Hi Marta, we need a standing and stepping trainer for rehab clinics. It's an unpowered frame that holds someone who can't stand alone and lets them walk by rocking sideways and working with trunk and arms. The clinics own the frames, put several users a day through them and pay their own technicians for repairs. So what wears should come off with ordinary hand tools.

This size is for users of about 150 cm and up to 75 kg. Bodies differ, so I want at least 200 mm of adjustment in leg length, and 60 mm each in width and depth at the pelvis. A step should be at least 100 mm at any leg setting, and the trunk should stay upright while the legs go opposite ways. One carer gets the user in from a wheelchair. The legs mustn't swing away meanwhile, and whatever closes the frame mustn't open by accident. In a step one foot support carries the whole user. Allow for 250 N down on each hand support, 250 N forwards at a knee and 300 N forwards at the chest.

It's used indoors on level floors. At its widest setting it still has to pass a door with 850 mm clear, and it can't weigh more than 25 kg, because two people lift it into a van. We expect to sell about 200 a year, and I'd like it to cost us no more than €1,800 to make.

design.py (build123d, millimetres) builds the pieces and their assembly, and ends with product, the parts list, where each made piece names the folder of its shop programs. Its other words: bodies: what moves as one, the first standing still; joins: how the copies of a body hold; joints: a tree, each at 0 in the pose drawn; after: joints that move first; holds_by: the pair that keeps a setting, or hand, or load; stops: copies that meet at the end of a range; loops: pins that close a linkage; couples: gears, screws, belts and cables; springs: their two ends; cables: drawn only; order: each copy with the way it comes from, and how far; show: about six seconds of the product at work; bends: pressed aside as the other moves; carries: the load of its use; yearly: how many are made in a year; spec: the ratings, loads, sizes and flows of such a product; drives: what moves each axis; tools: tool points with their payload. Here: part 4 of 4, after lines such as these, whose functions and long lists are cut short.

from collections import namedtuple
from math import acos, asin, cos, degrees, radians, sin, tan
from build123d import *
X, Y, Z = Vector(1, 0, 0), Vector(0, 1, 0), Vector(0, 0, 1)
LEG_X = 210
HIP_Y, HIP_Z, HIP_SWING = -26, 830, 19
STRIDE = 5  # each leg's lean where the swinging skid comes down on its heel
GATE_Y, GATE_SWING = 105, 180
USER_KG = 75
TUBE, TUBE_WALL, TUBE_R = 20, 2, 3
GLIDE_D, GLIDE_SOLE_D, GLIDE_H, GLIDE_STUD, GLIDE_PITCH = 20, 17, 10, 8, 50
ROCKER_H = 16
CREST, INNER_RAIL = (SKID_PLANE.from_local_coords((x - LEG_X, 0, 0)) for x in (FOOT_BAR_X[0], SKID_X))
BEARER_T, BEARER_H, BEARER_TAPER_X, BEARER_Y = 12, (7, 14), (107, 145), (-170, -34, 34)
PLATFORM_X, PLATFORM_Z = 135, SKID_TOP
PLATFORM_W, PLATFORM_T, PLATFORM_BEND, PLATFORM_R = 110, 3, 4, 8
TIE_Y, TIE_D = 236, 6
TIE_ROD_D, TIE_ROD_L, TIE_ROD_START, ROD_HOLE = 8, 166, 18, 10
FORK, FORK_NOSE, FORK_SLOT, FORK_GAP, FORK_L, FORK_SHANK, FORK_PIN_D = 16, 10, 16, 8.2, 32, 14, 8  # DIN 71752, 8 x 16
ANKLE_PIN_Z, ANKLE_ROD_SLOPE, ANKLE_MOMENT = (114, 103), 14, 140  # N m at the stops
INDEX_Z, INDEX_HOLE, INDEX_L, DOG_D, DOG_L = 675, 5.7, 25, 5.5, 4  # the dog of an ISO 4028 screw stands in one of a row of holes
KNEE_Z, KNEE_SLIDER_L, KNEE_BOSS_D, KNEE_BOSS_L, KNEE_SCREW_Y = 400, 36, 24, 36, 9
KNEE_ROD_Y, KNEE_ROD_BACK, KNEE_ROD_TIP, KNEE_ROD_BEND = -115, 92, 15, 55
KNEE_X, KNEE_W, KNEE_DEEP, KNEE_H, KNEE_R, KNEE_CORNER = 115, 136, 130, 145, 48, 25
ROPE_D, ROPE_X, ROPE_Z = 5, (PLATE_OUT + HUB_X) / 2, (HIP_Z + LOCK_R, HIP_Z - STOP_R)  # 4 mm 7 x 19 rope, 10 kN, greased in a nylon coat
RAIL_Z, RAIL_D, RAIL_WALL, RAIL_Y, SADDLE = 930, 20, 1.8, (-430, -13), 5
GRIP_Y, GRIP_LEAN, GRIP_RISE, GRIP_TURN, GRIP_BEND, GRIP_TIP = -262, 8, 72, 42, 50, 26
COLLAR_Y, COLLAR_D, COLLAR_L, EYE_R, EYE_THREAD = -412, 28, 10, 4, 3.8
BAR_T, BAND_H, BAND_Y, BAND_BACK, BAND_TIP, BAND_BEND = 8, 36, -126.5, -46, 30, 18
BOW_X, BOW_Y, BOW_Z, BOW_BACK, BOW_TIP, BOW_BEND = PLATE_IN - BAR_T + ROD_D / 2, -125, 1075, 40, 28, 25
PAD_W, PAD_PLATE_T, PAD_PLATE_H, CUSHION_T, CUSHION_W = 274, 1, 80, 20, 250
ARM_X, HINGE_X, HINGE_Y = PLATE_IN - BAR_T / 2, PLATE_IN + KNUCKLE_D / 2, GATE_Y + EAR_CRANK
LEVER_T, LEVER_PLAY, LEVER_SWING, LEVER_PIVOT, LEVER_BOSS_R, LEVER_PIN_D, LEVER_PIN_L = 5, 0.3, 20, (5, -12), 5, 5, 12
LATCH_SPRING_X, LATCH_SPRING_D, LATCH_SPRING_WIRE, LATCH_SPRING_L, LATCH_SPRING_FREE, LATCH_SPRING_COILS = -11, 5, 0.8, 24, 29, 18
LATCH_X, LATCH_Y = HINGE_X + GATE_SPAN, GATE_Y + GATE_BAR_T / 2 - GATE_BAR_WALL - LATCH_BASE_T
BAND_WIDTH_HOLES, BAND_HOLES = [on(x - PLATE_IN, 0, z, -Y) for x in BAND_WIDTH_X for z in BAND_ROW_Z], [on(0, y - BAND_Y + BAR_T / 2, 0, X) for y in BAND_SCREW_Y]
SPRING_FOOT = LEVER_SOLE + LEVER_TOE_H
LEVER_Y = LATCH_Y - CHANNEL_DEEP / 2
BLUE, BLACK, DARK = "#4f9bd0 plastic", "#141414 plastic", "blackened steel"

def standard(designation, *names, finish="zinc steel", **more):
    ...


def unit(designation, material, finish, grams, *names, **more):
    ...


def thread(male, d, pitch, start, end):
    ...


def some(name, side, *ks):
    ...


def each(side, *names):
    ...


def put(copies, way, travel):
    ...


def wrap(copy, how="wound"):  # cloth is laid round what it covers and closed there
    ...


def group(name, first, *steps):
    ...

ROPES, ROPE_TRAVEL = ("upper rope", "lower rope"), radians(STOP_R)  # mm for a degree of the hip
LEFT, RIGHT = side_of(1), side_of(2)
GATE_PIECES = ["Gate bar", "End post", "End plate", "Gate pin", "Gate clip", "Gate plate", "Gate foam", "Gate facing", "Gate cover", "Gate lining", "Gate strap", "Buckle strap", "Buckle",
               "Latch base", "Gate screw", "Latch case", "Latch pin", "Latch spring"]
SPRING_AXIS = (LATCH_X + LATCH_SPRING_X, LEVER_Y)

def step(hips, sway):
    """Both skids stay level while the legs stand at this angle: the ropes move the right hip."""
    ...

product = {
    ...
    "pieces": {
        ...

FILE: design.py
        # The screws of the settings have a nylon patch; the others in tapped pieces, and the stop dowels, are fitted with locking compound.
        **standard("ISO7380 M4x5", "Vent screw"), **standard("ISO7380 M4x20", "Latch screw"), **standard("ISO10642 M4x8", "Platform screw"), **standard("ISO10642 M6x16", "Side bar screw"),
        **standard("ISO7380 M5x10", "Safety screw"), **standard("ISO7380 M5x25", "Bow screw"),
        **standard("ISO7380 M6x10", "Band screw", "Gate screw"),
        **standard("ISO7380 M8x16", "Cap screw", "Frame screw"), **standard("ISO7380 M8x18", "Sway screw"), **standard("ISO7380 M8x45", "Ankle bolt"),
        **standard("ISO7380 M5x12", "Strap screw", finish=DARK), **standard("ISO7380 M5x30", "Grip screw", finish=DARK), **standard("ISO7380 M5x35", "Knee bolt", finish=DARK),
        **standard("ISO4026 M4x4", "Collar screw"), **standard("ISO4026 M6x6", "Knee screw"), **standard("ISO4026 M8x12", "Clamp screw"),
        **standard("ISO4032 M8", "Lock nut", "Index nut"), **standard("DIN1587 M5", "Glide nut", finish="chrome"),
        **standard("ISO7040 M5", "Strap nut", "Knee nut", finish=DARK), **standard("ISO7040 M5", "Bow nut"), **standard("ISO7040 M8", "Rod nut", "Ankle nut"),
        **standard(f"ROD M{TIE_ROD_D}x{TIE_ROD_L}", "Tie rod"), **standard("ISO7089 M8", "Pin washer"), **standard("ISO2338 5x12", "Latch pin"),
        **standard("DIN6799 6", "Fork clip", flexible=True), **standard("DIN6799 8", "Gate clip", flexible=True),
        **unit("hardened dowel pin 12 m6 x 40, steel, ISO 8734", "hardened steel, 60 HRC", "ground steel", 35.5, "Stop dowel"),
        **unit("slotted spring pin ISO 8752 5 x 28, heavy duty, 17.54 kN", "spring steel", "oiled spring steel", 2.6, "Leg pin"),
        **unit("large or penny washer ISO7093 M5, 15 x 1", "mild steel", DARK, 1.2, "Strap washer", "Safety washer"),
        **unit("set screw with dog point ISO 4028 M8 x 25, 45H", "alloy steel", "zinc steel", 7, "Index screw", threads=thread(True, 8, 1.25, 0, DOG_L - INDEX_L)),
        **unit("shim DIN 988 8 x 14 x 0.5", "mild steel", "steel", 0.4, "Sway shim"),
        **unit("thick washer DIN 7349 M8, 21 x 4", "mild steel", "zinc steel", 9.1, "Rod washer", "Sway washer"),
        **unit("mudguard washer M8, 30 x 2.5", "mild steel", "zinc steel", 12.8, "Buffer washer"),
        **unit("axial bearing washer AS 1528, 15 x 28 x 1, hardened", "bearing steel", "steel", 3.4, "Thrust washer"),
        **unit("axial needle roller and cage assembly AXK 1528, 15 x 28 x 2", "bearing steel", "steel", 4, "Thrust cage"),
        **unit("wrapped composite bush 15 x 17 x 15", "mild steel strip with sintered bronze and PTFE lining", "tin-plated steel", 5.7, "Hub bush"),
        **unit("PTFE-lined plain bearing with flange, 15 x 17 x 9", "mild steel strip with sintered bronze and PTFE lining", "tin-plated steel", 4.8, "Sway bush"),
        **unit("fork head DIN 71752 8 x 16, M8", "mild steel", "zinc steel", 36, "Fork head", threads=thread(False, 8, 1.25, FORK_L, FORK_SLOT)),
        **unit("grooved bolt for fork head DIN 71751, 8 mm", "cold-drawn steel", "zinc steel", 9, "Fork pin"),
        **unit("solid thimble, bore 12, with pressed ferrule, for 4 mm wire rope", "stainless steel", "stainless steel", 15, "Rope eye"),
        **unit("rigging screw M6 with swage studs and lock nuts, for 4 mm wire rope, 90 mm take-up, 10 kN", "stainless steel", "stainless steel", 75, "Rigging screw"),
        **unit("polyurethane spring ISO 10069 25 x 10.5 x 50, 90 Shore A", "rubber", "black rubber", 24, "Ankle buffer"),
        **unit("polyurethane spring 25 x 8.5 x 8, 95 Shore A", "rubber", "black rubber", 4, "Sway buffer"),
        **unit("non-slip rubber foot with stud 20 x 10, M5 x 8, 80 Shore A, 50 kg", "rubber", "black rubber", 7.5, "Glide",
               threads=thread(True, 5, 0.8, GLIDE_H, GLIDE_H + GLIDE_STUD)),  # rubber and steel stud as one
        **unit("domed polyethylene glide with stud 20 x 16, M5 x 8, 50 kg", "polyethylene", "black plastic", 6.5, "Rocker glide",
               threads=thread(True, 5, 0.8, ROCKER_H, ROCKER_H + GLIDE_STUD)),  # plastic and steel stud as one
        **unit("ribbed insert for square tube 20 x 20 x 2", "polyethylene", "black plastic", 2, "Leg plug", "Post plug"),
        **unit("ribbed insert for round tube 20 x 1.8", "polyethylene", "black plastic", 1.5, "Rail plug", flexible=True),
        **unit("ribbed insert with thin head for round tube 20 x 1.8", "polyethylene", "black plastic", 1, "Rail cap", flexible=True),
        **unit("ribbed insert for round tube 14 x 2", "polyethylene", "black plastic", 1, "Stout plug", flexible=True),
        **unit("ribbed insert for round tube 16 x 3", "polyethylene", "black plastic", 1, "Rod plug", flexible=True),
        **unit("foam rubber grip 28 x 14 x 130", "foam", "black rubber", 15, "Grip"),
        **unit("wire loop for 50 mm webbing, 3 mm", "mild steel", "chrome", 9, "Strap loop", "Cuff loop"),
        **unit("sew-on hook tape 50 x 40", "fabric", BLACK, 0.7, "Knee tape"),
        **unit("sew-on hook tape 50 x 60", "fabric", BLACK, 1, "Foot tape"),
        **unit("sew-on hook tape 50 x 160", "fabric", BLACK, 2.7, "Hook strap"),
        **unit("sew-on hook tape 50 x 38", "fabric", BLACK, 0.7, "Cuff tape"),
        **unit("sew-on hook tape 25 x 274", "fabric", BLACK, 2.3, "Pad hook tape"),
        **unit("sew-on loop tape 25 x 274", "fabric", BLACK, 2.3, "Pad loop tape"),
        **unit("wire snap hook for 25 mm webbing, 4 mm, 1 kN", "mild steel", "chrome", 13, "Safety hook"),  # drawn without its gate
        **unit("side-release buckle for 25 mm webbing", "pom", "black plastic", 6, "Buckle"),  # plug and socket as one
        **unit("detent pin 8 x 45 with ring, hardened stainless", "hardened stainless steel", "chrome", 26.5, "Lock pin"),
        **unit("jack chain 1.5 x 10.5, 9 links", "mild steel", "chrome", 3.7, "Keeper chain"),
        **unit("jack chain 1.5 x 10.5, 2 links", "mild steel", "chrome", 0.8, "Hook chain"),
        **unit("wire snap hook 30 x 3", "mild steel", "chrome", 4, "Snap hook"),  # drawn without its gate

        **unit("eye screw M4", "mild steel", "chrome", 1, "Eye screw", threads=thread(True, 4, 0.7, 0, -EYE_THREAD)),
    },
    "bodies": {
        "trunk": ["Band sleeve-1"], **LEFT["bodies"], **RIGHT["bodies"],
        "gate": [*each(1, *GATE_PIECES), *[f"{name}-{k}" for name in ("Gate ear", "Post plug", "Gate gusset", "Latch screw") for k in (1, 2)]],
        **{rope: [f"Rigging screw-{k + 1}"] for k, rope in enumerate(ROPES)},
        "latch": ["Latch lever-1"],
    },
    "joins": [
        *LEFT["joins"], *RIGHT["joins"],
        ["Band sleeve-1", "Pad plate-1", "weld"], ["Bow sleeve-1", "Pad plate-2", "weld"],
        # Each tape is sewn to its own lip of a cover; the lips hold together by the tapes alone.
        *[[f"{pad} cover-1", f"{name}-{k}", "sew"] for k, pad in ((1, "Belly"), (2, "Chest")) for name in ("Pad seam", "Pad hook tape", "Pad loop tape")],
        *[[a, b, "glue"] for k, pad in ((1, "Belly"), (2, "Chest")) for a, b in ((f"Pad plate-{k}", f"Cushion-{k}"), (f"Cushion-{k}", f"{pad} back foam-1"), (f"{pad} back foam-1", f"{pad} cover-1"), (f"{pad} front foam-1", f"{pad} cover-1"))],
        *[["Gate bar-1", other, "weld"] for other in ("Gate ear-1", "Gate ear-2", "End post-1", "End plate-1", "Gate plate-1")],
        *[["End post-1", f"Post plug-{k}", "press"] for k in (1, 2)],
        ["Gate plate-1", "Gate foam-1", "glue"], ["Gate bar-1", "Gate facing-1", "glue"],
        *[[skin, f"Gate gusset-{k}", "sew"] for skin in ("Gate cover-1", "Gate lining-1") for k in (1, 2)],
        ["Gate cover-1", "Gate strap-1", "sew"], ["Gate cover-1", "Buckle strap-1", "sew"],
        ["Buckle strap-1", "Buckle-1", "tie"], ["Safety strap-1", "Safety hook-1", "tie"],  # folded round the bar and stitched
    ],
    "joints": [
        *LEFT["joints"], *RIGHT["joints"],
        *[{"name": rope, "type": "slide", "on": "trunk", "moves": rope, "at": [0, BAND_Y, z], "axis": X} for rope, z in zip(ROPES, ROPE_Z)],
        {"name": "latch", "type": "hinge", "on": "gate", "moves": "latch", "at": [LATCH_X + LEVER_PIVOT[0], LEVER_Y, HIP_Z + LEVER_PIVOT[1]], "axis": Y, "range": [0, LEVER_SWING]},
        {"name": "gate", "type": "hinge", "on": "trunk", "moves": "gate", "at": [HINGE_X, HINGE_Y, HIP_Z], "axis": Z, "range": [0, GATE_SWING], "after": {"latch": LEVER_SWING}, "holds_by": "hand"},
    ],
    "stops": [
        *LEFT["stops"], *RIGHT["stops"],
        {"joint": "gate", "at": 0, "between": ["Gate ear-1", "Gate arm-1"]}, {"joint": "gate", "at": GATE_SWING, "between": ["Latch base-1", "Striker-1"]},
        *[{"joint": "latch", "at": end, "between": ["Latch lever-1", "Latch case-1"]} for end in (0, LEVER_SWING)],
    ],
    "loops": LEFT["loops"] + RIGHT["loops"],
    "couples": [  # each rope pulls one way, and keeps its eyes in line
        *[{"follows": rope, "drive": "left hip", "ratio": way * ROPE_TRAVEL, "cable": True} for rope, way in zip(ROPES, (-1, 1))],
        {"follows": "right hip", "drive": "upper rope", "ratio": 1 / ROPE_TRAVEL, "cable": True},
        *[{"follows": f"{side} {level} eye", "drive": f"{level} rope", "ratio": sign * way / ROPE_TRAVEL, "cable": True} for side, sign in (("left", 1), ("right", -1)) for level, way in (("upper", 1), ("lower", -1))],
    ],
    "bends": LEFT["bends"] + RIGHT["bends"],
    "springs": [*LEFT["springs"], *RIGHT["springs"],
                {"copy": "Latch spring-1", "from": ["latch", [*SPRING_AXIS, HIP_Z + SPRING_FOOT]], "to": ["gate", [*SPRING_AXIS, HIP_Z + SPRING_FOOT + LATCH_SPRING_L]]}],
    # Nothing is electric. Each hip rope runs in two halves, from an eye through its guide to the rigging screw.
    "cables": [
        *LEFT["ropes"], *RIGHT["ropes"],
        {"d": TIE_D, "finish": "#e6dcc8 plastic", "through": [[f"{side} skid", [sign * INNER_RAIL.X, TIE_Y, INNER_RAIL.Z + (TUBE + TIE_D) / 2], -X] for side, sign in (("left", 1), ("right", -1))]},  # elastic cord; its loops, which slide on the rails, aren't drawn
    ],
    "order": [
        {"put": ["Band sleeve-1"]}, put("Pad plate-1", Y, 20), *LEFT["welding"], *RIGHT["welding"],
        put("@left hip band", X, 100), put(["Rigging screw-1", "Rigging screw-2"], -X, 40), put("@right hip band", -X, 100),
        put([f"Band screw-{k + 1}" for k in range(2 * len(BAND_WIDTH_HOLES))], -Y, 20), put("@left hip plate", X, 30), put("@right hip plate", -X, 30),
        group("chest frame", "Bow sleeve-1", put("Pad plate-2", Y, 20), put("@left side frame", X, 100), put("@right side frame", -X, 100), put(["Bow screw-1", "Bow screw-2"], Z, 30), put(["Bow nut-1", "Bow nut-2"], -Z, 20),
              put("Cushion-2", Y, 30), put("Chest back foam-1", Y, 70), put("Chest front foam-1", -Y, 50), wrap("Chest cover-1"), put("Pad seam-2", -Y, 20), put("Pad hook tape-2", X, PAD_W), put("Pad loop tape-2", X, PAD_W)),
        put("@chest frame", Z, 120), put("@left gate arm", Y, 120), put("@right gate arm", Y, 120),
        *[put(some(name, s, *ks), way, 20) for name, ks in (("Frame screw", range(4)), ("Side bar screw", range(2))) for s, way in ((1, X), (2, -X))],
        group("safety strap", "Safety hook-1", wrap("Safety strap-1")), put("@safety strap", X, 20), put("Safety washer-1", X, 20), put("Safety screw-1", X, 20),
        *LEFT["steps"], *RIGHT["steps"],
        put("Cushion-1", Y, 30), put("Belly back foam-1", Y, 70), put("Belly front foam-1", -Y, 50), wrap("Belly cover-1"), put("Pad seam-1", -Y, 20), put("Pad hook tape-1", X, PAD_W), put("Pad loop tape-1", X, PAD_W),
        put("Belt tongue-1", X, 30), put(["Belt end-1", "Hook strap-1"], -X, 10), put("Back strap-1", Y, 30),
        group("gate", "Gate bar-1", put("Gate ear-1", Z, 20), put("Gate ear-2", -Z, 20), put("End post-1", -Y, 20), put("End plate-1", Y, 20), put("Gate plate-1", Y, 20),
              put("Post plug-1", Z, 20), put("Post plug-2", -Z, 20), put("Latch base-1", X, 130), put("Gate screw-1", Y, 20),
              group("latch", "Latch case-1", put("Latch pin-1", Y, 20), put("Latch lever-1", Y, 20), put("Latch spring-1", Y, 20)), put("@latch", -Y, 30), put(["Latch screw-1", "Latch screw-2"], -Y, 25),
              put("Gate foam-1", Y, 30), put("Gate facing-1", -Y, 30), put("Gate lining-1", Y, 30), put("Gate cover-1", -Y, 30), put("Gate gusset-1", Z, 80), put("Gate gusset-2", -Z, 80),
              put("Gate strap-1", -Y, 20), group("buckle", "Buckle-1", wrap("Buckle strap-1", "threaded")), put("@buckle", -Y, 20)),
        {"put": ["@gate"], "path": [[8, 0, 0], [0, 80, 0]]}, put("Gate pin-1", Z, 70), put("Gate clip-1", Y, 20),
    ],
    "show": [
        {"move": {"latch": LEVER_SWING}, "seconds": 0.2}, {"move": {"gate": GATE_SWING}, "seconds": 1.2}, {"move": {"latch": 0}, "seconds": 0.2},
        step(0, 3), step(-STRIDE, 0), step(0, -3), step(STRIDE, 0), step(0, 0),
    ],
    "drives": [],  # the user moves every axis
    "tools": [{"on": "Platform-1", "at": [PLATFORM_X, -60, PLATFORM_Z + PLATFORM_T], "payload_kg": USER_KG / 2}, {"on": "Platform-2", "at": [-PLATFORM_X, -60, PLATFORM_Z + PLATFORM_T], "payload_kg": USER_KG / 2}],
    "carries": [{"on": ["Platform-1", "Platform-2"], "newtons": USER_KG * 10}],
    "spec": {
        "grams": 22500,
        "loads": [
            *[{"on": f"Handrail-{s}", "newtons": 250, "way": -Z, "at": [x, GRIP_Y, RAIL_Z]} for s, x in ((1, LEG_X), (2, -LEG_X))],
            {"on": "Knee rod-1", "newtons": 250, "way": -Y, "at": [KNEE_X, KNEE_ROD_Y, KNEE_Z]},
            {"on": "Bow sleeve-1", "newtons": 300, "way": -Y, "at": [0, BOW_Y, BOW_Z]},
            {"joint": "left hip", "newton_metres": 72},
            {"joint": "left ankle", "newton_metres": ANKLE_MOMENT},
            {"on": "Platform-1", "newtons": USER_KG * 10, "way": -Z, "at": [PLATFORM_X, BEARER_Y[1], PLATFORM_Z + PLATFORM_T]},  # in a step
        ],
    },
}
